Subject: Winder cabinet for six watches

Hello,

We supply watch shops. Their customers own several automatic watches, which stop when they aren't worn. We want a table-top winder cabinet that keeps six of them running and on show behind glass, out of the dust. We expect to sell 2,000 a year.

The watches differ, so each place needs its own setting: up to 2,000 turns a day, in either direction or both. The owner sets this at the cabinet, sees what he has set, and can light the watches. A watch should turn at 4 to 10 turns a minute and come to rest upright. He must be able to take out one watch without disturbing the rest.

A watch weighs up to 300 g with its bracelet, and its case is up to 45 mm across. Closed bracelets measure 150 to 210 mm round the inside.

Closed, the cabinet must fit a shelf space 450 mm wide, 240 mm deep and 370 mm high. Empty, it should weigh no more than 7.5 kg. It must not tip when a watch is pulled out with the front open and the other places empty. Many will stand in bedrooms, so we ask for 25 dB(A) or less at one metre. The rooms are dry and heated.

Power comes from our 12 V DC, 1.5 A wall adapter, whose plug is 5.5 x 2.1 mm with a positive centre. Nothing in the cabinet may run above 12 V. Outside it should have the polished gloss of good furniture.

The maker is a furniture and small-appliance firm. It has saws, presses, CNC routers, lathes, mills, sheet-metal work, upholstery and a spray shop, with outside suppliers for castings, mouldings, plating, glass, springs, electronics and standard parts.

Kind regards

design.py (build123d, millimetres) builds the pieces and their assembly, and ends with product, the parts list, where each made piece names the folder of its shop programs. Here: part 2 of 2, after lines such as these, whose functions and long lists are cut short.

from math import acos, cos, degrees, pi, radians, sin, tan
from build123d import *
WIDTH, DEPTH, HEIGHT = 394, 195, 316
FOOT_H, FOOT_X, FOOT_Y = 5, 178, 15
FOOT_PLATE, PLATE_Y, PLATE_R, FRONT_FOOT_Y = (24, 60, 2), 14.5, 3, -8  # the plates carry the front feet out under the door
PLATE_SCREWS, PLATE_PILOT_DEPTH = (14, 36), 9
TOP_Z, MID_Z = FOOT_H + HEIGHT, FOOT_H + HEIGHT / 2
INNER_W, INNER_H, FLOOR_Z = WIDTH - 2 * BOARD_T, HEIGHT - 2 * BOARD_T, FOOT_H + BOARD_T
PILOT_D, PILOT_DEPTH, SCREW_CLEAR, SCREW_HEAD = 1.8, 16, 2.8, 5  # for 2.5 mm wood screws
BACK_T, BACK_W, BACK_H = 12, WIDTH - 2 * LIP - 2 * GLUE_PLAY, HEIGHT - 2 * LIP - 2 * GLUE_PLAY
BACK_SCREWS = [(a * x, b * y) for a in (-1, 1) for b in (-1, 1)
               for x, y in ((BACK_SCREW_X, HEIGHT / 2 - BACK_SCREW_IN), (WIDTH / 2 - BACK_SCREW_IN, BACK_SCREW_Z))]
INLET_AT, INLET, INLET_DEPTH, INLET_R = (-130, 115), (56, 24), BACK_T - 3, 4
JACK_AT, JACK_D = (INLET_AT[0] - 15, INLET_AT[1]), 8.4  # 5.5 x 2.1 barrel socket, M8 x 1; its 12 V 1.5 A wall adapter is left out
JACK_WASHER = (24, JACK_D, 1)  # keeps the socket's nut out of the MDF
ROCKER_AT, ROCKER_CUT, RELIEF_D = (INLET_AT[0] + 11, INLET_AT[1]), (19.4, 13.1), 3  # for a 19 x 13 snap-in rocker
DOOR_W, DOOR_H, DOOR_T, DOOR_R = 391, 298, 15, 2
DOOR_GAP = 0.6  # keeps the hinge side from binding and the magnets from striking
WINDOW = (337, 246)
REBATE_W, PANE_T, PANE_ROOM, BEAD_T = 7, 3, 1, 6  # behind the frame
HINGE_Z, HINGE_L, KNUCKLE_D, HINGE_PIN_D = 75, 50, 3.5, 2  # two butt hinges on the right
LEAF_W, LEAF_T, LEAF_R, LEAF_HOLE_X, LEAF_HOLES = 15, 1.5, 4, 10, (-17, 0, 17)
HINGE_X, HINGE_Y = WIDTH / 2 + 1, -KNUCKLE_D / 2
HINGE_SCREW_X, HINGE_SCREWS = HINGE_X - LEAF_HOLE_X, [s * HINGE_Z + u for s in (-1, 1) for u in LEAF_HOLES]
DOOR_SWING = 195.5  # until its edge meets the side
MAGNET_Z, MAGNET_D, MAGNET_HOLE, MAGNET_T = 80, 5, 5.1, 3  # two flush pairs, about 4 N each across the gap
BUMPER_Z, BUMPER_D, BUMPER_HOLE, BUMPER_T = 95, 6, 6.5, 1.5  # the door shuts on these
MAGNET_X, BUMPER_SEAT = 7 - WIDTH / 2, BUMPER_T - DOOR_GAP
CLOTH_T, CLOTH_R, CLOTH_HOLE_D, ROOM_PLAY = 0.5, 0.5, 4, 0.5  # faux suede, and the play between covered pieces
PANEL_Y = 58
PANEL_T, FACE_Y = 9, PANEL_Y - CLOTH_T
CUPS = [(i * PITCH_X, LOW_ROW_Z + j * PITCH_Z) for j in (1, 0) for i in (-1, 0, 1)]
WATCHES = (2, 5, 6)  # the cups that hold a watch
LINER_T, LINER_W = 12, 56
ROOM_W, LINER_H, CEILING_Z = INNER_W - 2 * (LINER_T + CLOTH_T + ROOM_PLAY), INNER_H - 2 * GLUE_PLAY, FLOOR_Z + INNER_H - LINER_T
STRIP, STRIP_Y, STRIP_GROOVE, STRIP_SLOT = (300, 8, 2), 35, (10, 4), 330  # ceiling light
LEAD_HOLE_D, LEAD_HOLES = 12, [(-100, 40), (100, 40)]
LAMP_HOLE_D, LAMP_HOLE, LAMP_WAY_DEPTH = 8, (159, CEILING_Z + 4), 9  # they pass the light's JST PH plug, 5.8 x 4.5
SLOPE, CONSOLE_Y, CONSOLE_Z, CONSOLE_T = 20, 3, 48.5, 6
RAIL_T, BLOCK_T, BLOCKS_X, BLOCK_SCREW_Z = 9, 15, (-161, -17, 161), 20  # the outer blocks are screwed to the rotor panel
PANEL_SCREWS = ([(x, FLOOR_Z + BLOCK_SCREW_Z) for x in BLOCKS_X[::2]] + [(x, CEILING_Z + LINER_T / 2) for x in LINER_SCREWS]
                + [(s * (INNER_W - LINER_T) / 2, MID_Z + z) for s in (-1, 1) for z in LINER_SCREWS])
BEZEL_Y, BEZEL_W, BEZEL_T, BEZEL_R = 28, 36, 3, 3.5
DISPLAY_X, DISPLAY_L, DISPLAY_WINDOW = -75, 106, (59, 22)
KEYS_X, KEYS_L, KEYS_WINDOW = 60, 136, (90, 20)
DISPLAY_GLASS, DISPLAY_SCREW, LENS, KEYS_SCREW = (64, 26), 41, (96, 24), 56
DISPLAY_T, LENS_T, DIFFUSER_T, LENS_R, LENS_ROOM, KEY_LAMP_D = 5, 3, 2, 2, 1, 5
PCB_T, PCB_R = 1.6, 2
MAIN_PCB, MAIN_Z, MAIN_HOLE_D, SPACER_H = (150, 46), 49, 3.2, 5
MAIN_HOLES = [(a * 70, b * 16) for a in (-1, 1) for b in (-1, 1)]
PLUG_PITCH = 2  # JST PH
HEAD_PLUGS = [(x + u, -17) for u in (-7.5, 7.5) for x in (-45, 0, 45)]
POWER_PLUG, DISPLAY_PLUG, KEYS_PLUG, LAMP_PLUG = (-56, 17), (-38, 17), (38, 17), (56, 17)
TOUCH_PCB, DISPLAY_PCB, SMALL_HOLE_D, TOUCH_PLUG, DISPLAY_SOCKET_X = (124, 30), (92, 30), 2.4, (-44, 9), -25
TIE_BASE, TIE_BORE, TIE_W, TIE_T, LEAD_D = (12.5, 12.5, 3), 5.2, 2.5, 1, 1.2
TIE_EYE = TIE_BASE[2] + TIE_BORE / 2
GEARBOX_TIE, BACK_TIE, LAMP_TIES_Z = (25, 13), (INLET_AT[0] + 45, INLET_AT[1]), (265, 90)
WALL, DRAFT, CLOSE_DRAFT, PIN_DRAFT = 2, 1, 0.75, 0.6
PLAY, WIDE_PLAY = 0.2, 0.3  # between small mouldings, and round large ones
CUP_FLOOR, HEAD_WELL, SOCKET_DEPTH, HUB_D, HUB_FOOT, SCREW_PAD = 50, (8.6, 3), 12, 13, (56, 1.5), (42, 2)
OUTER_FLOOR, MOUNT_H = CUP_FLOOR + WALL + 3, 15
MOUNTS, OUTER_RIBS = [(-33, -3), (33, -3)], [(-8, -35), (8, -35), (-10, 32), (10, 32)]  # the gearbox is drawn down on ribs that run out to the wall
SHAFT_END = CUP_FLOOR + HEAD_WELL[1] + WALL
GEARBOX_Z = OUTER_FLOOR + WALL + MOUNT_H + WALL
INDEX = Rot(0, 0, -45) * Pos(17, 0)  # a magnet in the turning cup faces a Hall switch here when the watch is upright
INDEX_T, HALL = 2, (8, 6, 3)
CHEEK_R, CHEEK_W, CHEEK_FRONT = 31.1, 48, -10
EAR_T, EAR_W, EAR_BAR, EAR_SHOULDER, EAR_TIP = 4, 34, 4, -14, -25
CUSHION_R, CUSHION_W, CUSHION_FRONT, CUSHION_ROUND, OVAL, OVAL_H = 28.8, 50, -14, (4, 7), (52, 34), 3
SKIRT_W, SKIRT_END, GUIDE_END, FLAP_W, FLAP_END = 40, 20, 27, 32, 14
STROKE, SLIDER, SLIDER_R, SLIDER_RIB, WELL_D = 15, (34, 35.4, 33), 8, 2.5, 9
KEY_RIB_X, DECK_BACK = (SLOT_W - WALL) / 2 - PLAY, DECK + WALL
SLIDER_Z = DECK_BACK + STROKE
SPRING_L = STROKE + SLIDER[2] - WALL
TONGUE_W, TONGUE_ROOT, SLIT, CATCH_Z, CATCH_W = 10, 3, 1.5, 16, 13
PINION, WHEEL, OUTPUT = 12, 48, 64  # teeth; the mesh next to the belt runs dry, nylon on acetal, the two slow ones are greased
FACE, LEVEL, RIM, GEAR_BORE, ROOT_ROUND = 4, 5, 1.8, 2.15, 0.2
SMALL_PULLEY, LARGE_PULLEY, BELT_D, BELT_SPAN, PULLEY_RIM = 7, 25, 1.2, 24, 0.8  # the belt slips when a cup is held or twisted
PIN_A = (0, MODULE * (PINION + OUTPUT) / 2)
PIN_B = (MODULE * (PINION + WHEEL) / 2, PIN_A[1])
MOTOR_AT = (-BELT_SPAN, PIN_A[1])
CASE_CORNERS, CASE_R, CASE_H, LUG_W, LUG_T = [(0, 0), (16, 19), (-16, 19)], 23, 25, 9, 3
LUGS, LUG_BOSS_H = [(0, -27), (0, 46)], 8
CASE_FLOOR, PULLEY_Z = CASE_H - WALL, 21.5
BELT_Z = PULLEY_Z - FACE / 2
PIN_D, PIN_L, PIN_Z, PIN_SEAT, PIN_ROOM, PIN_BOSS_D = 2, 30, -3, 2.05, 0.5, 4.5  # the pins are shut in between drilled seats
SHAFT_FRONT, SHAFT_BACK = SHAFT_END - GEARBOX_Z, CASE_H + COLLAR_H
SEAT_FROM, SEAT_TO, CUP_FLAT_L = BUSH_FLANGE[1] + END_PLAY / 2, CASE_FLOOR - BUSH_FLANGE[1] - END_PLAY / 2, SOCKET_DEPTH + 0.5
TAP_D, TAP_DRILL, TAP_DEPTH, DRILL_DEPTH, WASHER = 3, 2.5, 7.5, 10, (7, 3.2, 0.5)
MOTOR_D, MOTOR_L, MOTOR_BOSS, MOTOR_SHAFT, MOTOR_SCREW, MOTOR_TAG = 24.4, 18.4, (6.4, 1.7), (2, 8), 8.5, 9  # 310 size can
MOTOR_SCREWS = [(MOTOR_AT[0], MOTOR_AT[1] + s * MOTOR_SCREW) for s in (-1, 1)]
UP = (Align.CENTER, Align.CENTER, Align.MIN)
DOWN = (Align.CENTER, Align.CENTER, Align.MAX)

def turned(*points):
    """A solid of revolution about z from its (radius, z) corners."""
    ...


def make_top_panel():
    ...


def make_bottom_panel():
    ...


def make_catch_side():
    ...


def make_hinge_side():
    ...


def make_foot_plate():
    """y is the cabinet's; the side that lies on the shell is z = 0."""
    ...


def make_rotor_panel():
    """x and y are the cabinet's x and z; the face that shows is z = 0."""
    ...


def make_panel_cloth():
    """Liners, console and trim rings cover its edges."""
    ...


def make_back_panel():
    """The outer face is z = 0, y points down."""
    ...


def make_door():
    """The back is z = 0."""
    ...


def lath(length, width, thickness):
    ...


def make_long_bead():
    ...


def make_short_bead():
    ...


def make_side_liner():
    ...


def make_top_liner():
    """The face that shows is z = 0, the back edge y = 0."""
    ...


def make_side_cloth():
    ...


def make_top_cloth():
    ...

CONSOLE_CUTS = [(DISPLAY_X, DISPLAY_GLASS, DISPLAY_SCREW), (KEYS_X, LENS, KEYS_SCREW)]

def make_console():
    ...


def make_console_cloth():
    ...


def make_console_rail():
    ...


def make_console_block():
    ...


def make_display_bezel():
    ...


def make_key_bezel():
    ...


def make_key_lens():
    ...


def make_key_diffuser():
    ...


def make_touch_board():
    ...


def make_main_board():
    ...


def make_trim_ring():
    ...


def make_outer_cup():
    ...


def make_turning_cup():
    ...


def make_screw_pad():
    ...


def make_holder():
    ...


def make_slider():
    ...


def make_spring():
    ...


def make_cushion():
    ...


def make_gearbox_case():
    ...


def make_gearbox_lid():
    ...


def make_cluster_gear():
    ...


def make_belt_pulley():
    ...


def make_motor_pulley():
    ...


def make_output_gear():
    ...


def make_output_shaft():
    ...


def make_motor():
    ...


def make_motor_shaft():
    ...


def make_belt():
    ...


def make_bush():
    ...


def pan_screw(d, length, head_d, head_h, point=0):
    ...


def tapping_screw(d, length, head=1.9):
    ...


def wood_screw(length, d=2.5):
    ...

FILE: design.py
def tube(outer, bore, length):
    return turned((bore / 2, 0), (outer / 2, 0), (outer / 2, length), (bore / 2, length))


def rod(d, length):
    return turned((0, 0), (d / 2, 0), (d / 2, length), (0, length))


def rubber_foot(d, height):
    return turned((0, 0), (d / 2, 0), (0.42 * d, -height), (0, -height))


def hinge_leaf(knuckles):
    """It lies on z = 0 with its pin along y; knuckles are (middle, length)."""
    with BuildPart() as leaf:
        with BuildSketch() as plate:
            with Locations((-(LEAF_W + KNUCKLE_D / 2 + PLAY) / 2, 0)):
                Rectangle(LEAF_W - KNUCKLE_D / 2 - PLAY, HINGE_L)
            fillet(plate.vertices().group_by(Axis.X)[0], LEAF_R)
        extrude(amount=LEAF_T)
        for y, length in knuckles:
            with Locations((-KNUCKLE_D / 2, y)):
                Box(KNUCKLE_D, length, LEAF_T, align=UP)
            with Locations(Location((0, y, KNUCKLE_D / 2), (90, 0, 0))):
                Cylinder(KNUCKLE_D / 2, length)
                Hole(HINGE_PIN_D / 2 + 0.02)
        with Locations(*[(-LEAF_HOLE_X, y, LEAF_T) for y in LEAF_HOLES]):
            CounterSinkHole(SCREW_CLEAR / 2, SCREW_HEAD / 2, counter_sink_angle=90)
    return leaf.part


def make_frame_leaf():
    return hinge_leaf([(s * 3 * HINGE_L / 8, HINGE_L / 4) for s in (-1, 1)])


def make_door_leaf():
    return hinge_leaf([(0, HINGE_L / 2 - 0.1)])


def make_display():
    with BuildPart() as display:
        Box(*DISPLAY_GLASS, DISPLAY_T, align=UP)
        Box(*DISPLAY_PCB, PCB_T, align=DOWN)
        with GridLocations(2 * DISPLAY_SCREW, 0, 2, 1):
            Hole(SMALL_HOLE_D / 2)
        with Locations((DISPLAY_SOCKET_X, 0, -PCB_T)):
            Box(10, 4.5, 6, align=DOWN)
    return display.part


def make_rocker_switch():
    with BuildPart() as switch:
        Box(19, 12.7, 11, align=DOWN)
        with BuildSketch(Plane.XZ):  # barbs behind the panel
            Polygon((-10.2, INLET_DEPTH - BACK_T), (-9.5, -8), (9.5, -8), (10.2, INLET_DEPTH - BACK_T), align=None)
        extrude(amount=2.5, both=True)
        Box(21, 15, 2, align=UP)
        with BuildSketch(Plane.XZ):
            Polygon((-8.3, 2), (8.3, 2), (8.3, 5), (-8.3, 3), align=None)
        extrude(amount=5, both=True)
        with Locations((-3.5, 0, -11), (3.5, 0, -11)):
            Box(0.8, 4.8, 6, align=DOWN)
    return switch.part


def make_jack():
    return turned((0, -13), (3.25, -13), (3.25, -8), (4, -8), (4, 0), (5, 0), (5, 2), (2.85, 2), (2.85, -7), (1, -7), (1, 1), (0, 1))


def make_jack_nut():
    with BuildPart() as nut:
        with BuildSketch():
            RegularPolygon(6.5, 6, major_radius=False)
            Circle(4, mode=Mode.SUBTRACT)
        extrude(amount=4)
    return nut.part


def make_lead_tie():
    """The leads run along y."""
    with BuildPart() as tie:
        Box(*TIE_BASE, align=UP)
        with Locations(Location((0, 0, TIE_EYE), (90, 0, 0))):
            Cylinder(TIE_BORE / 2 + TIE_T, TIE_W)
            Hole(TIE_BORE / 2 - 0.05)
    return tie.part


WATCH_BACK, BRACELET_T = CUSHION_FRONT - OVAL_H, 3
SPRING_BARS = [Location((0, s * 17, WATCH_BACK - 1.2), (0, 90, 0)) for s in (-1, 1)]
DIAL_R, DIAL_Z, HOUR_R, HOUR_D = 15, WATCH_BACK - 9, 12, 2.2


def make_bracelet():
    half, back = CUSHION_W / 2, SLIDER_Z + SLIDER[2]
    with BuildSketch() as wrist:
        side = [(17, WATCH_BACK), (half, CUSHION_FRONT + 2), (half, FLAP_END + 2), (SLIDER[1] / 2 - 1.5, back)]
        Polygon(*side, *[(-y, z) for y, z in reversed(side)], align=None)
        fillet(wrist.vertices(), SLIDER_R)
    with BuildPart() as bracelet:
        for width, thickness in ((20, BRACELET_T - 0.6), (8, BRACELET_T)):
            with BuildSketch(Plane.YZ):
                add(wrist.sketch)
                offset(amount=thickness)
                add(wrist.sketch, mode=Mode.SUBTRACT)
            extrude(amount=width / 2, both=True)
        with Locations(*SPRING_BARS):
            Hole(0.7)
    return bracelet.part


def make_watch():
    with BuildPart() as watch:
        with BuildSketch(Plane.XY.offset(WATCH_BACK)):  # lugs
            Polygon((-13, -24), (13, -24), (18, 0), (13, 24), (-13, 24), (-18, 0), align=None)
        extrude(amount=-5)
        add(turned((0, WATCH_BACK), (18, WATCH_BACK), (20, WATCH_BACK - 3), (20, DIAL_Z), (DIAL_R, DIAL_Z - 2),
                   (DIAL_R, DIAL_Z + 1), (0, DIAL_Z + 1)))
        with Locations((0, 0, WATCH_BACK)):
            Box(20, CUSHION_W, BRACELET_T, align=DOWN, mode=Mode.SUBTRACT)
        with Locations(*SPRING_BARS):
            Cylinder(0.65, 22)
        with Locations(Location((21, 0, WATCH_BACK - 5), (0, 90, 0))):  # crown
            Cylinder(3, 6)
        with BuildSketch(Plane.XY.offset(DIAL_Z + 1)):
            Circle(HOUR_D / 2)
            with PolarLocations(HOUR_R, 12):
                Circle(HOUR_D / 2)
        extrude(amount=-1.4)
        with BuildSketch(Plane.XY.offset(DIAL_Z)):  # hands
            for angle, length in ((-150, 8), (-30, 10)):
                Rectangle(length, 1.2, rotation=angle, align=(Align.MIN, Align.CENTER))
        extrude(amount=-0.8)
    return watch.part


def make_watch_dial():
    with BuildPart() as dial:
        Cylinder(DIAL_R, 1, align=UP)
        Hole(HOUR_D / 2)
        with PolarLocations(HOUR_R, 12):
            Hole(HOUR_D / 2)
    return dial.part


if __name__ == "__main__":
    FORWARD, BACKWARD, FLIP = (90, 0, 0), (-90, 0, 0), Rot(0, 180, 0)
    heads = [Location((x, PANEL_Y, z), BACKWARD) for x, z in CUPS]
    boxes = [head * Pos(0, 0, GEARBOX_Z) for head in heads]
    front = Location((0, 0, MID_Z), FORWARD)
    door = front * Pos(0, 0, DOOR_GAP)
    back = Location((0, DEPTH, MID_Z), BACKWARD)
    console = Location((0, CONSOLE_Y, CONSOLE_Z), (SLOPE, 0, 0))
    display, keys = console * Pos(DISPLAY_X, BEZEL_Y), console * Pos(KEYS_X, BEZEL_Y)
    panel, ceiling = Location((0, PANEL_Y, 0), FORWARD), Location((0, FACE_Y, CEILING_Z), (180, 0, 0))
    liners = [Location((s * INNER_W / 2, FACE_Y - LINER_W / 2, MID_Z), (0, -s * 90, 0)) for s in (-1, 1)]
    touch = keys * Pos(0, 0, -CONSOLE_T) * FLIP
    main = Location((0, PANEL_Y + PANEL_T + SPACER_H, MAIN_Z), BACKWARD)
    lamp = ceiling * Pos(0, STRIP_Y, -STRIP_GROOVE[1])
    rocker, jack = [back * Pos(*at, -INLET_DEPTH) for at in (ROCKER_AT, JACK_AT)]
    halls = [head * INDEX * Pos(0, 0, OUTER_FLOOR + WALL) for head in heads]
    ties = [box * Pos(*GEARBOX_TIE, CASE_H) for box in boxes] + [back * Pos(*BACK_TIE, -BACK_T) * FLIP * Rot(0, 0, 90)]
    ties += [Location((LAMP_HOLE[0], PANEL_Y + PANEL_T, z), BACKWARD) for z in LAMP_TIES_Z]
    bead_at = [(w + REBATE_W) / 2 for w in WINDOW]

    def copies(piece, places):
        return [place * piece for place in places]

    def each(frames, *places):
        return [frame * place for frame in frames for place in places]

    assembly = Compound(children=[
        Pos(0, 0, FOOT_H) * make_bottom_panel(),  # Bottom panel-1
        Pos(0, 0, TOP_Z) * FLIP * make_top_panel(),  # Top panel-1
        Location((-WIDTH / 2, 0, MID_Z), (0, 90, 0)) * make_catch_side(),  # Catch side-1

        Location((WIDTH / 2, 0, MID_Z), (0, -90, 0)) * make_hinge_side(),  # Hinge side-1
        panel * make_rotor_panel(),  # Rotor panel-1
        panel * make_panel_cloth(),  # Panel cloth-1
        *copies(wood_screw(25), [panel * Pos(*at, -PANEL_T) * FLIP for at in PANEL_SCREWS]),  # Panel screw
        *copies(make_side_liner(), liners),  # Side liner
        *copies(make_side_cloth(), each(liners, Pos(0, -LINER_W / 2, LINER_T))),  # Side cloth
        ceiling * make_top_liner(),  # Top liner-1
        ceiling * Location((0, LINER_W, 0), (0, 0, 180)) * make_top_cloth(),  # Top cloth-1
        lamp * lath(*STRIP),  # LED strip-1
        *copies(make_foot_plate(), [Pos(s * FOOT_X, 0, FOOT_H) for s in (-1, 1)]),  # Foot plate
        *copies(wood_screw(10), [Pos(s * FOOT_X, y, FOOT_H - FOOT_PLATE[2]) * FLIP for s in (-1, 1) for y in PLATE_SCREWS]),  # Plate screw
        *copies(rubber_foot(14, FOOT_H - FOOT_PLATE[2]), [Pos(s * FOOT_X, FRONT_FOOT_Y, FOOT_H - FOOT_PLATE[2]) for s in (-1, 1)]),  # Front foot
        *copies(rubber_foot(14, FOOT_H), [Pos(s * FOOT_X, DEPTH - FOOT_Y, FOOT_H) for s in (-1, 1)]),  # Rear foot
        back * make_back_panel(),  # Back panel-1

        *copies(wood_screw(25), [back * Pos(*at) for at in BACK_SCREWS]),  # Back screw
        rocker * make_rocker_switch(),  # Rocker switch-1
        jack * make_jack(),  # Power socket-1
        jack * Pos(0, 0, INLET_DEPTH - BACK_T) * FLIP * tube(*JACK_WASHER),  # Socket washer-1
        jack * Pos(0, 0, INLET_DEPTH - BACK_T - JACK_WASHER[2]) * FLIP * make_jack_nut(),  # Socket nut-1
        door * make_door(),  # Door-1
        door * Pos(0, 0, BEAD_T) * lath(*[w + 2 * (REBATE_W - PANE_ROOM) for w in WINDOW], PANE_T),  # Pane-1
        *copies(make_long_bead(), [door * Pos(0, s * bead_at[1]) for s in (-1, 1)]),  # Long bead
        *copies(make_short_bead(), [door * Pos(s * bead_at[0], 0) * Rot(0, 0, 90) for s in (-1, 1)]),  # Short bead
        *copies(rod(MAGNET_D, MAGNET_T), [front * Pos(MAGNET_X, s * MAGNET_Z, z) for z in (-MAGNET_T, DOOR_GAP) for s in (-1, 1)]),  # Magnet
        *copies(rubber_foot(BUMPER_D, BUMPER_T), [door * Pos(MAGNET_X, s * BUMPER_Z, BUMPER_SEAT) for s in (-1, 1)]),  # Bumper
        *copies(make_frame_leaf(), [front * Pos(HINGE_X, s * HINGE_Z) for s in (-1, 1)]),  # Frame leaf
        *copies(make_door_leaf(), [front * Location((HINGE_X, s * HINGE_Z, KNUCKLE_D), (180, 0, 0)) for s in (-1, 1)]),  # Door leaf
        *copies(pan_screw(HINGE_PIN_D, HINGE_L, 3.2, 1.5), [Pos(HINGE_X, HINGE_Y, MID_Z + s * HINGE_Z + HINGE_L / 2) for s in (-1, 1)]),  # Hinge pin
        *copies(wood_screw(16), [front * Pos(HINGE_SCREW_X, y, LEAF_T) for y in HINGE_SCREWS]),  # Frame screw
        *copies(wood_screw(10), [front * Pos(HINGE_SCREW_X, y, KNUCKLE_D - LEAF_T) * FLIP for y in HINGE_SCREWS]),  # Door screw
        console * make_console(),  # Console-1
        console * make_console_cloth(),  # Console cloth-1
        Pos(0, CONSOLE_Y, FLOOR_Z) * make_console_rail(),  # Console rail-1
        *copies(make_console_block(), [Pos(x, CONSOLE_Y + RAIL_T, FLOOR_Z) for x in BLOCKS_X]),  # Console block
        display * Pos(0, 0, CLOTH_T) * make_display_bezel(),  # Display bezel-1
        display * Pos(0, 0, -CONSOLE_T) * make_display(),  # Display-1
        keys * Pos(0, 0, CLOTH_T) * make_key_bezel(),  # Key bezel-1
        keys * Pos(0, 0, DIFFUSER_T - CONSOLE_T) * make_key_lens(),  # Key lens-1
        keys * Pos(0, 0, -CONSOLE_T) * make_key_diffuser(),  # Key diffuser-1
        touch * make_touch_board(),  # Touch board-1
        *copies(tapping_screw(2.2, 6.5), [console * Pos(x + s * screw, BEZEL_Y, -CONSOLE_T - PCB_T) * FLIP for x, _, screw in CONSOLE_CUTS for s in (-1, 1)]),  # Bezel screw
        main * make_main_board(),  # Main board-1
        *copies(tube(6, MAIN_HOLE_D, SPACER_H), [main * Pos(*at, -SPACER_H) for at in MAIN_HOLES]),  # Spacer
        *copies(tapping_screw(2.9, 13), [main * Pos(*at, PCB_T) for at in MAIN_HOLES]),  # Board screw
        *copies(make_trim_ring(), heads),  # Trim ring
        *copies(make_outer_cup(), heads),  # Outer cup
        *copies(make_turning_cup(), heads),  # Turning cup
        *copies(pan_screw(3, 8, 5.6, 2.4), each(heads, Pos(0, 0, SHAFT_END - WALL - WASHER[2]) * FLIP)),  # Cup screw
        *copies(tube(*WASHER), each(heads, Pos(0, 0, SHAFT_END - WALL) * FLIP)),  # Cup washer
        *copies(make_screw_pad(), each(heads, Pos(0, 0, CUP_FLOOR - SCREW_PAD[1]))),  # Screw pad
        *copies(rod(MAGNET_D, INDEX_T), each(heads, INDEX * Pos(0, 0, CUP_FLOOR))),  # Index magnet
        *copies(lath(*HALL), halls),  # Hall switch
        *copies(make_holder(), heads),  # Holder
        *copies(make_cushion(), heads),  # Cushion
        *copies(make_slider(), each(heads, Pos(0, 0, SLIDER_Z))),  # Slider
        *copies(make_spring(), each(heads, Pos(0, 0, DECK_BACK))),  # Spring
        *copies(pan_screw(2.9, 9.5, 8, 2.4, 2.3), each(heads, Pos(0, 0, SLIDER_Z + WALL))),  # Stop screw
        *copies(make_gearbox_case(), boxes),  # Gearbox case
        *copies(make_gearbox_lid(), boxes),  # Gearbox lid
        *copies(tapping_screw(2.9, 9.5), each(boxes, *[Pos(*at, LUG_T) for at in LUGS])),  # Gearbox screw
        *copies(tapping_screw(2.9, 13), each(boxes, *[Pos(*at, LUG_T) for at in MOUNTS])),  # Mount screw
        *copies(make_bush(), each(boxes, Pos(), Pos(0, 0, CASE_FLOOR) * FLIP)),  # Bush
        *copies(rod(PIN_D, PIN_L), each(boxes, Pos(*PIN_A, PIN_Z), Pos(*PIN_B, PIN_Z))),  # Gear pin
        *copies(make_output_shaft(), boxes),  # Output shaft
        *copies(make_output_gear(), each(boxes, Pos(0, 0, SEAT_FROM))),  # Output gear
        *copies(make_cluster_gear(), each(boxes, Pos(*PIN_B, PULLEY_Z - LEVEL) * FLIP, Pos(*PIN_A, PULLEY_Z - 2 * LEVEL) * FLIP)),  # Cluster gear
        *copies(make_belt_pulley(), each(boxes, Pos(*PIN_A, PULLEY_Z) * FLIP)),  # Belt pulley
        *copies(make_belt(), each(boxes, Pos(*PIN_A, BELT_Z))),  # Belt
        *copies(make_motor_pulley(), each(boxes, Pos(*MOTOR_AT, PULLEY_Z) * FLIP)),  # Motor pulley
        *copies(make_motor(), each(boxes, Pos(*MOTOR_AT, CASE_H))),  # Motor
        *copies(make_motor_shaft(), each(boxes, Pos(*MOTOR_AT, CASE_H))),  # Motor shaft
        *copies(pan_screw(2, 4, 4, 1.6), each(boxes, *[Pos(*at, CASE_FLOOR) * FLIP for at in MOTOR_SCREWS])),  # Motor screw
        *copies(make_lead_tie(), ties),  # Lead tie
        *copies(make_bracelet(), [heads[n - 1] for n in WATCHES]),  # Bracelet
        *copies(make_watch(), [heads[n - 1] for n in WATCHES]),  # Watch
        *copies(make_watch_dial(), [heads[n - 1] * Pos(0, 0, DIAL_Z) for n in WATCHES]),  # Watch dial
    ])

    def made(name, material, finish, **more):
        return {name: {"folder": name.lower().replace(" ", "_"), "material": material, "finish": finish, **more}}

    def bought(name, what, **more):
        return {name: {"bought": what, **more}}

    def thread(d, pitch, start, end, male=False):
        return {"male": male, "d": d, "pitch": pitch, "from": start, "to": end}

    def at(frame, *point):
        return [round(v, 3) for v in (frame * Pos(*point)).position]

    def some(name, *numbers):
        return [f"{name}-{n}" for n in numbers]

    def put(names, way=None, travel=30, **more):
        return {"put": names, **({"from": way, "travel": travel} if way else {}), **more}

    LACQUER = "#0b0b0c paint"  # the shell's four panels are lacquered and polished as one, glued up and empty
    SUEDE, MATT = "#454547 fabric", "#454547 paint"
    BLACK, GREY = "#151617 plastic", "#55585a plastic"
    MOTOR = "DC motor 310 size, 5 V 0.25 W, 2000 rpm, knurled shaft"
    pieces = {}
    for entry in (
        *[made(name, "MDF", LACQUER) for name in ("Bottom panel", "Top panel", "Catch side", "Hinge side", "Back panel", "Door")],
        made("Foot plate", "steel", "blackened steel"),
        *[made(name, "MDF", MATT) for name in ("Long bead", "Short bead")],
        *[made(name, "MDF", "MDF") for name in ("Rotor panel", "Side liner", "Top liner", "Console", "Console rail", "Console block")],
        *[made(name, "fabric", SUEDE) for name in ("Panel cloth", "Side cloth", "Top cloth", "Console cloth")],
        *[made(name, "ABS", BLACK) for name in ("Outer cup", "Turning cup")],
        made("Slider", "acetal (POM)", BLACK),
        made("Holder", "PC-ABS", BLACK),
        *[made(name, "ABS", GREY) for name in ("Display bezel", "Key bezel", "Gearbox case", "Gearbox lid")],
        *[made(name, "acetal (POM)", "white plastic") for name in ("Motor pulley", "Cluster gear", "Output gear")],
        made("Belt pulley", "PA6", "white plastic"),
        made("Screw pad", "foam", "black rubber"),  # self-adhesive EVA
        made("Main board", "FR4", "green plastic"),
        made("Touch board", "FR4", "black plastic"),
        made("Trim ring", "ABS", "chrome"),
        made("Cushion", "foam", "#4a4a4d rubber"),  # skinned polyurethane
        made("Key lens", "acrylic", "#1b2330 smoked plastic"),  # printed dark behind; light passes at the rings and symbols
        made("Key diffuser", "acrylic", "white plastic"),  # opal
        made("Spring", "spring steel", "steel"),
        made("Output shaft", "free-cutting steel 11SMnPb30", "blackened steel",
             threads=[thread(TAP_D, 0.5, [0, 0, SHAFT_FRONT], [0, 0, SHAFT_FRONT + TAP_DEPTH])]),
        bought("Pane", "float glass 3 mm, cut to size, edges ground", material="glass", finish="clear"),
        bought("LED strip", "LED strip light 5 V 1.5 W, white, 300 x 8, self-adhesive", finish="white plastic", grams=6),
        bought("Display", "backlit LCD module 5 V 0.15 W, I2C, 64 x 26", finish="#1b2330 plastic", grams=22),
        bought("Front foot", "FOOT 14x3"),
        bought("Rear foot", "FOOT 14x5"),
        bought("Bumper", "FOOT 6x1.5"),
        bought("Magnet", "MAGNET 5x3"),
        bought("Index magnet", "MAGNET 5x2"),
        bought("Hall switch", "omnipolar Hall sensor 5 V 0.01 W, open drain, potted, with three leads", finish="black plastic", grams=1),
        bought("Rocker switch", "SWITCH rocker"),
        bought("Power socket", "JACK 5.5x2.1"),
        bought("Socket washer", "large flat washer 8.4 x 24 x 1", material="steel", finish="zinc steel"),
        bought("Socket nut", "ISO4035 M8x1"),
        bought("Frame leaf", "loose-pin butt hinge 50 x 30, two-knuckle leaf", material="brass", finish="nickel"),
        bought("Door leaf", "loose-pin butt hinge 50 x 30, one-knuckle leaf", material="brass", finish="nickel"),
        bought("Hinge pin", "loose-pin butt hinge 50 x 30, pin", material="steel", finish="nickel"),
        bought("Back screw", "WOOD 2.5x25"),
        bought("Panel screw", "WOOD 2.5x25"),
        bought("Frame screw", "WOOD 2.5x16"),
        bought("Door screw", "WOOD 2.5x10"),
        bought("Plate screw", "WOOD 2.5x10"),
        bought("Bezel screw", "TAPPING 2.2x6.5"),
        bought("Board screw", "TAPPING 2.9x13"),
        bought("Gearbox screw", "TAPPING 2.9x9.5"),
        bought("Mount screw", "TAPPING 2.9x13"),
        bought("Stop screw", "flange-head tapping screw 2.9 x 9.5", material="steel", finish="zinc steel",
               threads=[thread(2.9, -1.3, [0, 0, 0], [0, 0, -9.5], True)]),
        bought("Cup screw", "ISO7045 M3x8 with a locking patch"),
        bought("Cup washer", "DIN137 M3"),
        bought("Motor screw", "ISO7045 M2x4 with a locking patch"),
        bought("Spacer", "nylon spacer 6 x 3.2 x 5", material="PA6", finish="white plastic"),
        bought("Lead tie", "self-adhesive tie mount 12.5 x 12.5 with a 2.5 cable tie", material="PA6", finish="white plastic"),
        bought("Gear pin", "ISO2338 2x30"),
        bought("Bush", "oil-filled sintered bronze flanged bush ISO 2795 8 x 12 x 8", material="sintered bronze", finish="bronze"),
        bought("Belt", "round drive belt 29 x 1.2, stretched 7%", material="rubber CR", finish="black rubber"),
        bought("Motor", MOTOR, material="steel", finish="zinc steel", grams=26,
               threads=[thread(2, 0.4, [0, s * MOTOR_SCREW, 0], [0, s * MOTOR_SCREW, 3]) for s in (-1, 1)]),
        bought("Motor shaft", MOTOR, material="steel", finish="steel"),
        bought("Bracelet", "watch bracelet, a chain of steel links with a folding clasp", material="stainless steel 316", finish="stainless steel", prop=True),
        bought("Watch", "automatic wrist watch", material="stainless steel 316", finish="stainless steel", prop=True),
        bought("Watch dial", "automatic wrist watch", finish="black paint", prop=True),
    ):
        pieces |= entry

    LEFT, RIGHT, FRONT, REAR, ABOVE, BELOW = [-1, 0, 0], [1, 0, 0], [0, -1, 0], [0, 1, 0], [0, 0, 1], [0, 0, -1]
    OVER = [0, -sin(radians(SLOPE)), cos(radians(SLOPE))]
    UNDER, SIX, FOUR, BEADS = [-v for v in OVER], range(1, 7), range(1, 5), some("Long bead", 1, 2) + some("Short bead", 1, 2)
    bodies = {"cabinet": [], "door": ["Door-1", "Pane-1", *BEADS, *some("Magnet", 3, 4), *some("Bumper", 1, 2),
                                      *some("Door leaf", 1, 2), *some("Door screw", *SIX)]}
    joints = [{"name": "door", "type": "hinge", "on": "cabinet", "moves": "door", "at": [HINGE_X, HINGE_Y, MID_Z], "axis": ABOVE,
               "range": [0, DOOR_SWING], "holds_by": ["Magnet-3", "Magnet-1"]}]  # both pairs hold, 8 N in all
    stops = [{"joint": "door", "at": 0, "between": ["Bumper-1", "Catch side-1"]}, {"joint": "door", "at": DOOR_SWING, "between": ["Door-1", "Hinge side-1"]}]
    glued = [  # feet, bumpers, light, pads and ties are self-adhesive, and the pane lies in silicone
        *[(a, b) for a in ("Bottom panel-1", "Top panel-1") for b in ("Catch side-1", "Hinge side-1")],
        ("Panel cloth-1", "Rotor panel-1"), ("Top cloth-1", "Top liner-1"), *[(f"Side cloth-{n}", f"Side liner-{n}") for n in (1, 2)],
        ("Top liner-1", "Top panel-1"), ("Side liner-1", "Catch side-1"), ("Side liner-2", "Hinge side-1"), ("LED strip-1", "Top liner-1"),
        *[(f"Front foot-{n}", f"Foot plate-{n}") for n in (1, 2)], *[(a, "Bottom panel-1") for a in some("Rear foot", 1, 2)],
        *[(a, b) for a in ["Console cloth-1", *some("Console block", 1, 2, 3)] for b in ("Console rail-1", "Console-1")], ("Console rail-1", "Console-1"),
        ("Key lens-1", "Key diffuser-1"), ("Key diffuser-1", "Touch board-1"),
        ("Lead tie-7", "Back panel-1"), *[(a, "Rotor panel-1") for a in some("Lead tie", 8, 9)],
        *[(a, "Door-1") for a in ["Pane-1", *BEADS, *some("Magnet", 3, 4), *some("Bumper", 1, 2)]],
        *[(a, "Catch side-1") for a in some("Magnet", 1, 2)],
    ]
    PAIR = (-1, "red"), (1, "black")
    pressed, couples, springs, limbs, followers, cables, gearbox_steps, holder_steps = [], [], [], [], [], [], [], []

    def lead(colour, *points):  # leads end at the boards in JST PH plugs, which are left out
        cables.append({"d": LEAD_D, "finish": colour + " plastic", "through": [["cabinet", place, way] for place, way in points]})

    def tied(tie, way, place):  # ten leads lie round a tie's eye
        eye = tie * Pos(0, 0, TIE_EYE) * Rot(0, 36 * place, 0)
        return [(at(eye, 0, y, (LEAD_D - TIE_BORE) / 2), way) for y in (-TIE_BASE[1], TIE_BASE[1])]

    def pin(plug, s=0):
        return at(main, plug[0] + s * PLUG_PITCH / 2, plug[1], PCB_T), FRONT

    for n, head, box, hall, plug in zip(SIX, heads, boxes, halls, HEAD_PLUGS):
        first, second = 2 * n - 1, 2 * n
        watch = [f"{name}-{WATCHES.index(n) + 1}" for name in ("Bracelet", "Watch", "Watch dial") if n in WATCHES]
        train = {f"motor {n}": (MOTOR_AT, [f"Motor pulley-{n}", f"Motor shaft-{n}"]),
                 f"pulley {n}": (PIN_A, [f"Belt pulley-{n}"]),
                 f"first gear {n}": (PIN_B, [f"Cluster gear-{first}"]),
                 f"second gear {n}": (PIN_A, [f"Cluster gear-{second}"]),
                 f"cup {n}": ((0, 0), [f"{name}-{n}" for name in ("Output gear", "Output shaft", "Turning cup", "Cup screw", "Cup washer",
                                                                  "Screw pad", "Index magnet")])}
        for name, (centre, members) in train.items():
            bodies[name] = members
            joints.append({"name": name, "type": "hinge", "on": "cabinet", "moves": name, "at": at(box, *centre, BELT_Z), "axis": REAR})
        names = list(train)
        for drive, follows, how in zip(names, names[1:], ({"belt": f"Belt-{n}"}, *[{"ratio": -PINION / z} for z in (WHEEL, WHEEL, OUTPUT)])):
            couples.append({"follows": follows, "drive": drive, "between": [bodies[follows][0], bodies[drive][0]], **how})
        holder, slider = f"holder {n}", f"slider {n}"
        bodies[holder] = [f"{name}-{n}" for name in ("Holder", "Cushion", "Stop screw", "Spring")] + watch
        bodies[slider] = [f"Slider-{n}"]
        joints += [{"name": holder, "type": "slide", "on": f"cup {n}", "moves": holder, "at": at(head, 0, 0, 0), "axis": FRONT, "range": [0, 55],
                    "comes_out": True, "after": {"door": 110}, "holds_by": [f"Holder-{n}", f"Turning cup-{n}"]},
                   {"name": slider, "type": "slide", "on": holder, "moves": slider, "at": at(head, 0, 0, SLIDER_Z), "axis": FRONT, "range": [0, STROKE]}]
        stops += [{"joint": holder, "at": 0, "between": [f"Holder-{n}", f"Turning cup-{n}"]},
                  {"joint": slider, "at": 0, "between": [f"Slider-{n}", f"Stop screw-{n}"]},
                  {"joint": slider, "at": STROKE, "between": [f"Slider-{n}", f"Holder-{n}"]}]
        springs.append({"copy": f"Spring-{n}", "from": [holder, at(head, 0, 0, DECK_BACK)], "to": [slider, at(head, 0, 0, DECK_BACK + SPRING_L)]})
        for k, s in ((first, -1), (second, 1)):
            xs, half = sorted(s * (CHEEK_R + u) for u in (-2 * WALL, WALL)), (TONGUE_W + SLIT) / 2
            limbs.append({"name": f"tongue {k}", "of": f"Holder-{n}", "box": [[xs[0], -half, TONGUE_ROOT], [xs[1], half, GUIDE_END]],
                          "at": at(head, s * (CHEEK_R - WALL / 2), 0, TONGUE_ROOT), "axis": [0, 0, s], "range": [0, 4]})
            followers.append({"joint": f"tongue {k}", "between": [f"tongue {k}", f"Turning cup-{n}"], "toward": -1})
        glued += [(f"Outer cup-{n}", "Rotor panel-1"), (f"Trim ring-{n}", f"Outer cup-{n}"), (f"Cushion-{n}", f"Holder-{n}"),
                  (f"Lead tie-{n}", f"Gearbox case-{n}"), (f"Hall switch-{n}", f"Outer cup-{n}"),
                  (f"Screw pad-{n}", f"Turning cup-{n}"), (f"Index magnet-{n}", f"Turning cup-{n}")]
        pressed += [(f"Bush-{first}", f"Gearbox lid-{n}"), (f"Bush-{second}", f"Gearbox case-{n}"), (f"Motor pulley-{n}", f"Motor shaft-{n}")]
        gearbox_steps += [
            {"group": f"lid {n}", "steps": [put([f"Gearbox lid-{n}"]), put([f"Bush-{first}"], REAR)]},
            {"group": f"gearbox {n}", "steps": [
                put([f"Gearbox case-{n}"]), put([f"Bush-{second}", *some("Gear pin", first, second)], FRONT),
                put([f"Motor-{n}", f"Motor shaft-{n}"], REAR), put(some("Motor screw", first, second), FRONT),
                put([f"Motor pulley-{n}", f"Belt pulley-{n}"], FRONT), put([f"Belt-{n}"], in_place="wound"),  # stretched on
                put([f"Cluster gear-{first}"], FRONT), put([f"Cluster gear-{second}"], FRONT),
                put([f"Output shaft-{n}"], FRONT), put([f"Output gear-{n}"], FRONT, 40), put([f"@lid {n}"], FRONT),
                put([*some("Gearbox screw", first, second), f"Lead tie-{n}"], REAR)]},
            {"group": f"cup {n}", "steps": [put([f"Turning cup-{n}"]), put([f"Index magnet-{n}"], FRONT, 60)]}]
        holder_steps += [
            {"group": holder, "steps": [
                put([f"Holder-{n}"]), put([f"Cushion-{n}"], FRONT, 45), put([f"Spring-{n}"], REAR, 40), put([f"Slider-{n}"], REAR),
                put([f"Stop screw-{n}"], REAR, 40),
                *([put(watch[1:], FRONT), put(watch[:1], in_place="opened")] if watch else [])]},  # slipped over the squeezed holder
            put([f"@{holder}"], FRONT, 110)]
        starts = [(colour, (at(box, MOTOR_AT[0] + s * MOTOR_TAG, MOTOR_AT[1], CASE_H + MOTOR_L + 3), RIGHT),
                   (at(box, 0, -s * LEAD_D, CASE_H + MOTOR_L + 3), RIGHT)) for s, colour in PAIR]
        starts += [(colour, (at(hall, HALL[0] / 2, s * LEAD_D, HALL[2] - LEAD_D / 2), RIGHT),
                    (at(box, MOUNTS[1][0] + s * LEAD_D, LUGS[0][1], 0), REAR)) for s, colour in ((-1, "orange"), (0, "grey"), (1, "white"))]
        for k, (colour, *start) in enumerate(starts):
            run = [point for tie in ties[n - 1:6:3] for point in tied(tie, BELOW, k + 5 * (n < 4))]
            lead(colour, *start, *run, ([*run[-1][0][:2], 75], BELOW), pin(plug, 2 * k - 4))

    lead("red", (at(jack, 0, 0, -13), FRONT), (at(rocker, -3.5, 0, -17), REAR))
    for (s, colour), start in zip(PAIR, (at(rocker, 3.5, 0, -17), at(jack, 0, 2.5, -13))):  # with slack to lay the back down
        lead(colour, (start, FRONT), ([ROCKER_AT[0] + 14, DEPTH - 30 - s, MID_Z - BACK_TIE[1] + s], RIGHT), *tied(ties[6], RIGHT, s / 2),
             ([30 + s, DEPTH - 50, FLOOR_Z + 4], FRONT), ([-20, PANEL_Y + 55 - s, FLOOR_Z + 4], LEFT), pin(POWER_PLUG, s))
    sockets = display * Pos(DISPLAY_SOCKET_X, 0, -CONSOLE_T - PCB_T - 6), touch * Pos(*TOUCH_PLUG, PCB_T)
    for (x, z), socket, plug in zip(LEAD_HOLES, sockets, (DISPLAY_PLUG, KEYS_PLUG)):
        for s, colour in ((-3, "red"), (-1, "black"), (1, "yellow"), (3, "blue")):
            lead(colour, (at(socket, s * PLUG_PITCH / 2, 0, 0), UNDER), ([x + s, PANEL_Y - 4, z], REAR), ([x + s, PANEL_Y + 24, z], REAR), pin(plug, s))
    for s, colour in PAIR:
        x, z = LAMP_HOLE[0] + s, LAMP_HOLE[1]
        lead(colour, (at(lamp, STRIP[0] / 2, 2 * s, 1), RIGHT), ([x, PANEL_Y - 20, z - 1], REAR), ([x, PANEL_Y + 12, z - 1], REAR),
             *tied(ties[7], BELOW, -s / 2), *tied(ties[8], BELOW, -s / 2), ([100, PANEL_Y + 35, 40 + s], LEFT), pin(LAMP_PLUG, s))

    TURN = 360 * LARGE_PULLEY / SMALL_PULLEY * (WHEEL / PINION) ** 2 * OUTPUT / PINION  # of the motor, for one of the cup
    product = {
        "name": "Six-place watch winder cabinet",
        "yearly": 2000,
        "pieces": pieces,
        "bodies": bodies,
        "joins": [[*pair, "glue"] for pair in glued] + [[*pair, "press"] for pair in pressed]
        + [["Rocker switch-1", "Back panel-1", "snap"]] + [[f"Hinge pin-{n}", f"Frame leaf-{n}", "rests"] for n in (1, 2)]
        + [[f"Bracelet-{n}", f"Watch-{n}", "linked"] for n in (1, 2, 3)],  # by spring bars
        "joints": joints,
        "stops": stops,
        "couples": couples,
        "springs": springs,
        "limbs": limbs,
        "followers": followers,
        "cables": cables,
        "order": [
            put(["Bottom panel-1"]), put(["Catch side-1"], LEFT), put(["Hinge side-1"], RIGHT), put(["Top panel-1"], ABOVE),
            put(some("Foot plate", 1, 2), BELOW), put(some("Plate screw", *FOUR), BELOW),
            put(some("Front foot", 1, 2) + some("Rear foot", 1, 2), BELOW, 10),
            *[{"group": f"liner {n}", "steps": [put([f"Side liner-{n}"]), put([f"Side cloth-{n}"], FRONT, 60)]} for n in (1, 2)],
            {"group": "ceiling", "steps": [put(["Top liner-1"]), put(["LED strip-1"], BELOW), put(["Top cloth-1"], BELOW)]},
            put(["@liner 1"], FRONT, 60), put(["@liner 2"], FRONT, 60), put(["@ceiling"], FRONT, 60),
            {"group": "keys", "steps": [put(["Touch board-1"]), put(["Key diffuser-1"], OVER), put(["Key lens-1"], OVER)]},
            {"group": "console", "steps": [
                put(["Console-1"]), put(["Console rail-1"], BELOW), put(some("Console block", 1, 2, 3), BELOW, 50), put(["Console cloth-1"], OVER, 40),
                put(["Display bezel-1", "Key bezel-1"], OVER), put(["Display-1"], path=[[7 * v for v in UNDER], [0, 0, -40]]),
                put(["@keys"], path=[[7 * v for v in UNDER], [0, 0, -40]]), put(some("Bezel screw", *FOUR), UNDER, 50)]},
            *gearbox_steps,
            {"group": "works", "steps": [
                put(["Rotor panel-1"]), put(["Panel cloth-1"], FRONT), put(some("Outer cup", *SIX), FRONT, 80), put(some("Trim ring", *SIX), FRONT),
                put(some("Hall switch", *SIX) + some("Spacer", *FOUR) + some("Lead tie", 8, 9), REAR, 70),
                put(["Main board-1"], REAR, 70), put(some("Board screw", *FOUR), REAR, 70),
                *[put([f"@gearbox {n}"], REAR, 80) for n in SIX], put(some("Mount screw", *range(1, 13)), REAR, 60),
                *[put([f"@cup {n}"], FRONT, 80) for n in SIX],
                put(some("Cup washer", *SIX), FRONT, 70), put(some("Cup screw", *SIX), FRONT, 70), put(some("Screw pad", *SIX), FRONT, 60),
                put(["@console"], FRONT), put(some("Panel screw", 1, 2), REAR, 140)]},
            put(["@works"], REAR, 200), put(some("Panel screw", *range(3, 9)), REAR, 160),
            {"group": "back", "steps": [put(["Back panel-1"]), put(["Rocker switch-1", "Power socket-1"], REAR),
                                        put(["Socket washer-1"], FRONT), put(["Socket nut-1", "Lead tie-7"], FRONT)]},
            put(["@back"], REAR), put(some("Back screw", *range(1, 9)), REAR),
            *holder_steps,
            put(some("Magnet", 1, 2) + some("Frame leaf", 1, 2), FRONT), put(some("Frame screw", *SIX), FRONT),
            {"group": "door", "steps": [put(["Door-1"]), put(["Pane-1"], REAR), put(BEADS[:2], REAR), put(BEADS[2:], REAR),
                                        put(some("Magnet", 3, 4) + some("Bumper", 1, 2) + some("Door leaf", 1, 2), REAR),
                                        put(some("Door screw", *SIX), REAR)]},
            put(["@door"], FRONT), put(some("Hinge pin", 1, 2), ABOVE, 55),
        ],
        "show": [
            {"move": {"door": 110}, "seconds": 1},
            {"move": {"holder 3": 55}, "seconds": 0.5}, {"move": {"slider 3": STROKE}, "seconds": 0.3},
            {"move": {"slider 3": 0}, "seconds": 0.3}, {"move": {"holder 3": 0}, "seconds": 0.5},
            {"move": {"door": 0}, "seconds": 0.8}, {"light": True, "seconds": 0.3},
            {"move": {f"motor {n}": TURN * (-1) ** n for n in SIX}, "seconds": 3.5, "steady": True},
        ],
        "carries": [{"on": some("Holder", *SIX), "newtons": 21}],  # six watches of 350 g
        "spec": {"size": [WIDTH / 2 + HINGE_X + KNUCKLE_D / 2, DEPTH + DOOR_GAP + DOOR_T, TOP_Z], "volts": 12, "watts": 4,
                 "work": [{"drive": "motor 1", "by": "motor", "out": "cup 1", "newtons": 35, "rated": 0.6}],  # 350 g, 10 off the axis
                 "loads": [{"on": "Holder-1", "newtons": 100, "way": REAR},  # pushed home
                           {"joint": "door", "newtons": 20},  # against its stop; more turns the cabinet on its feet
                           {"joint": "cup 1", "newton_metres": 0.85},  # twisted until the belt slips
                           {"on": "Holder-1", "newtons": 50, "way": LEFT, "at": at(heads[0], CHEEK_R + EAR_T, 0, EAR_TIP + EAR_BAR / 2)}]},  # an ear pinched
    }
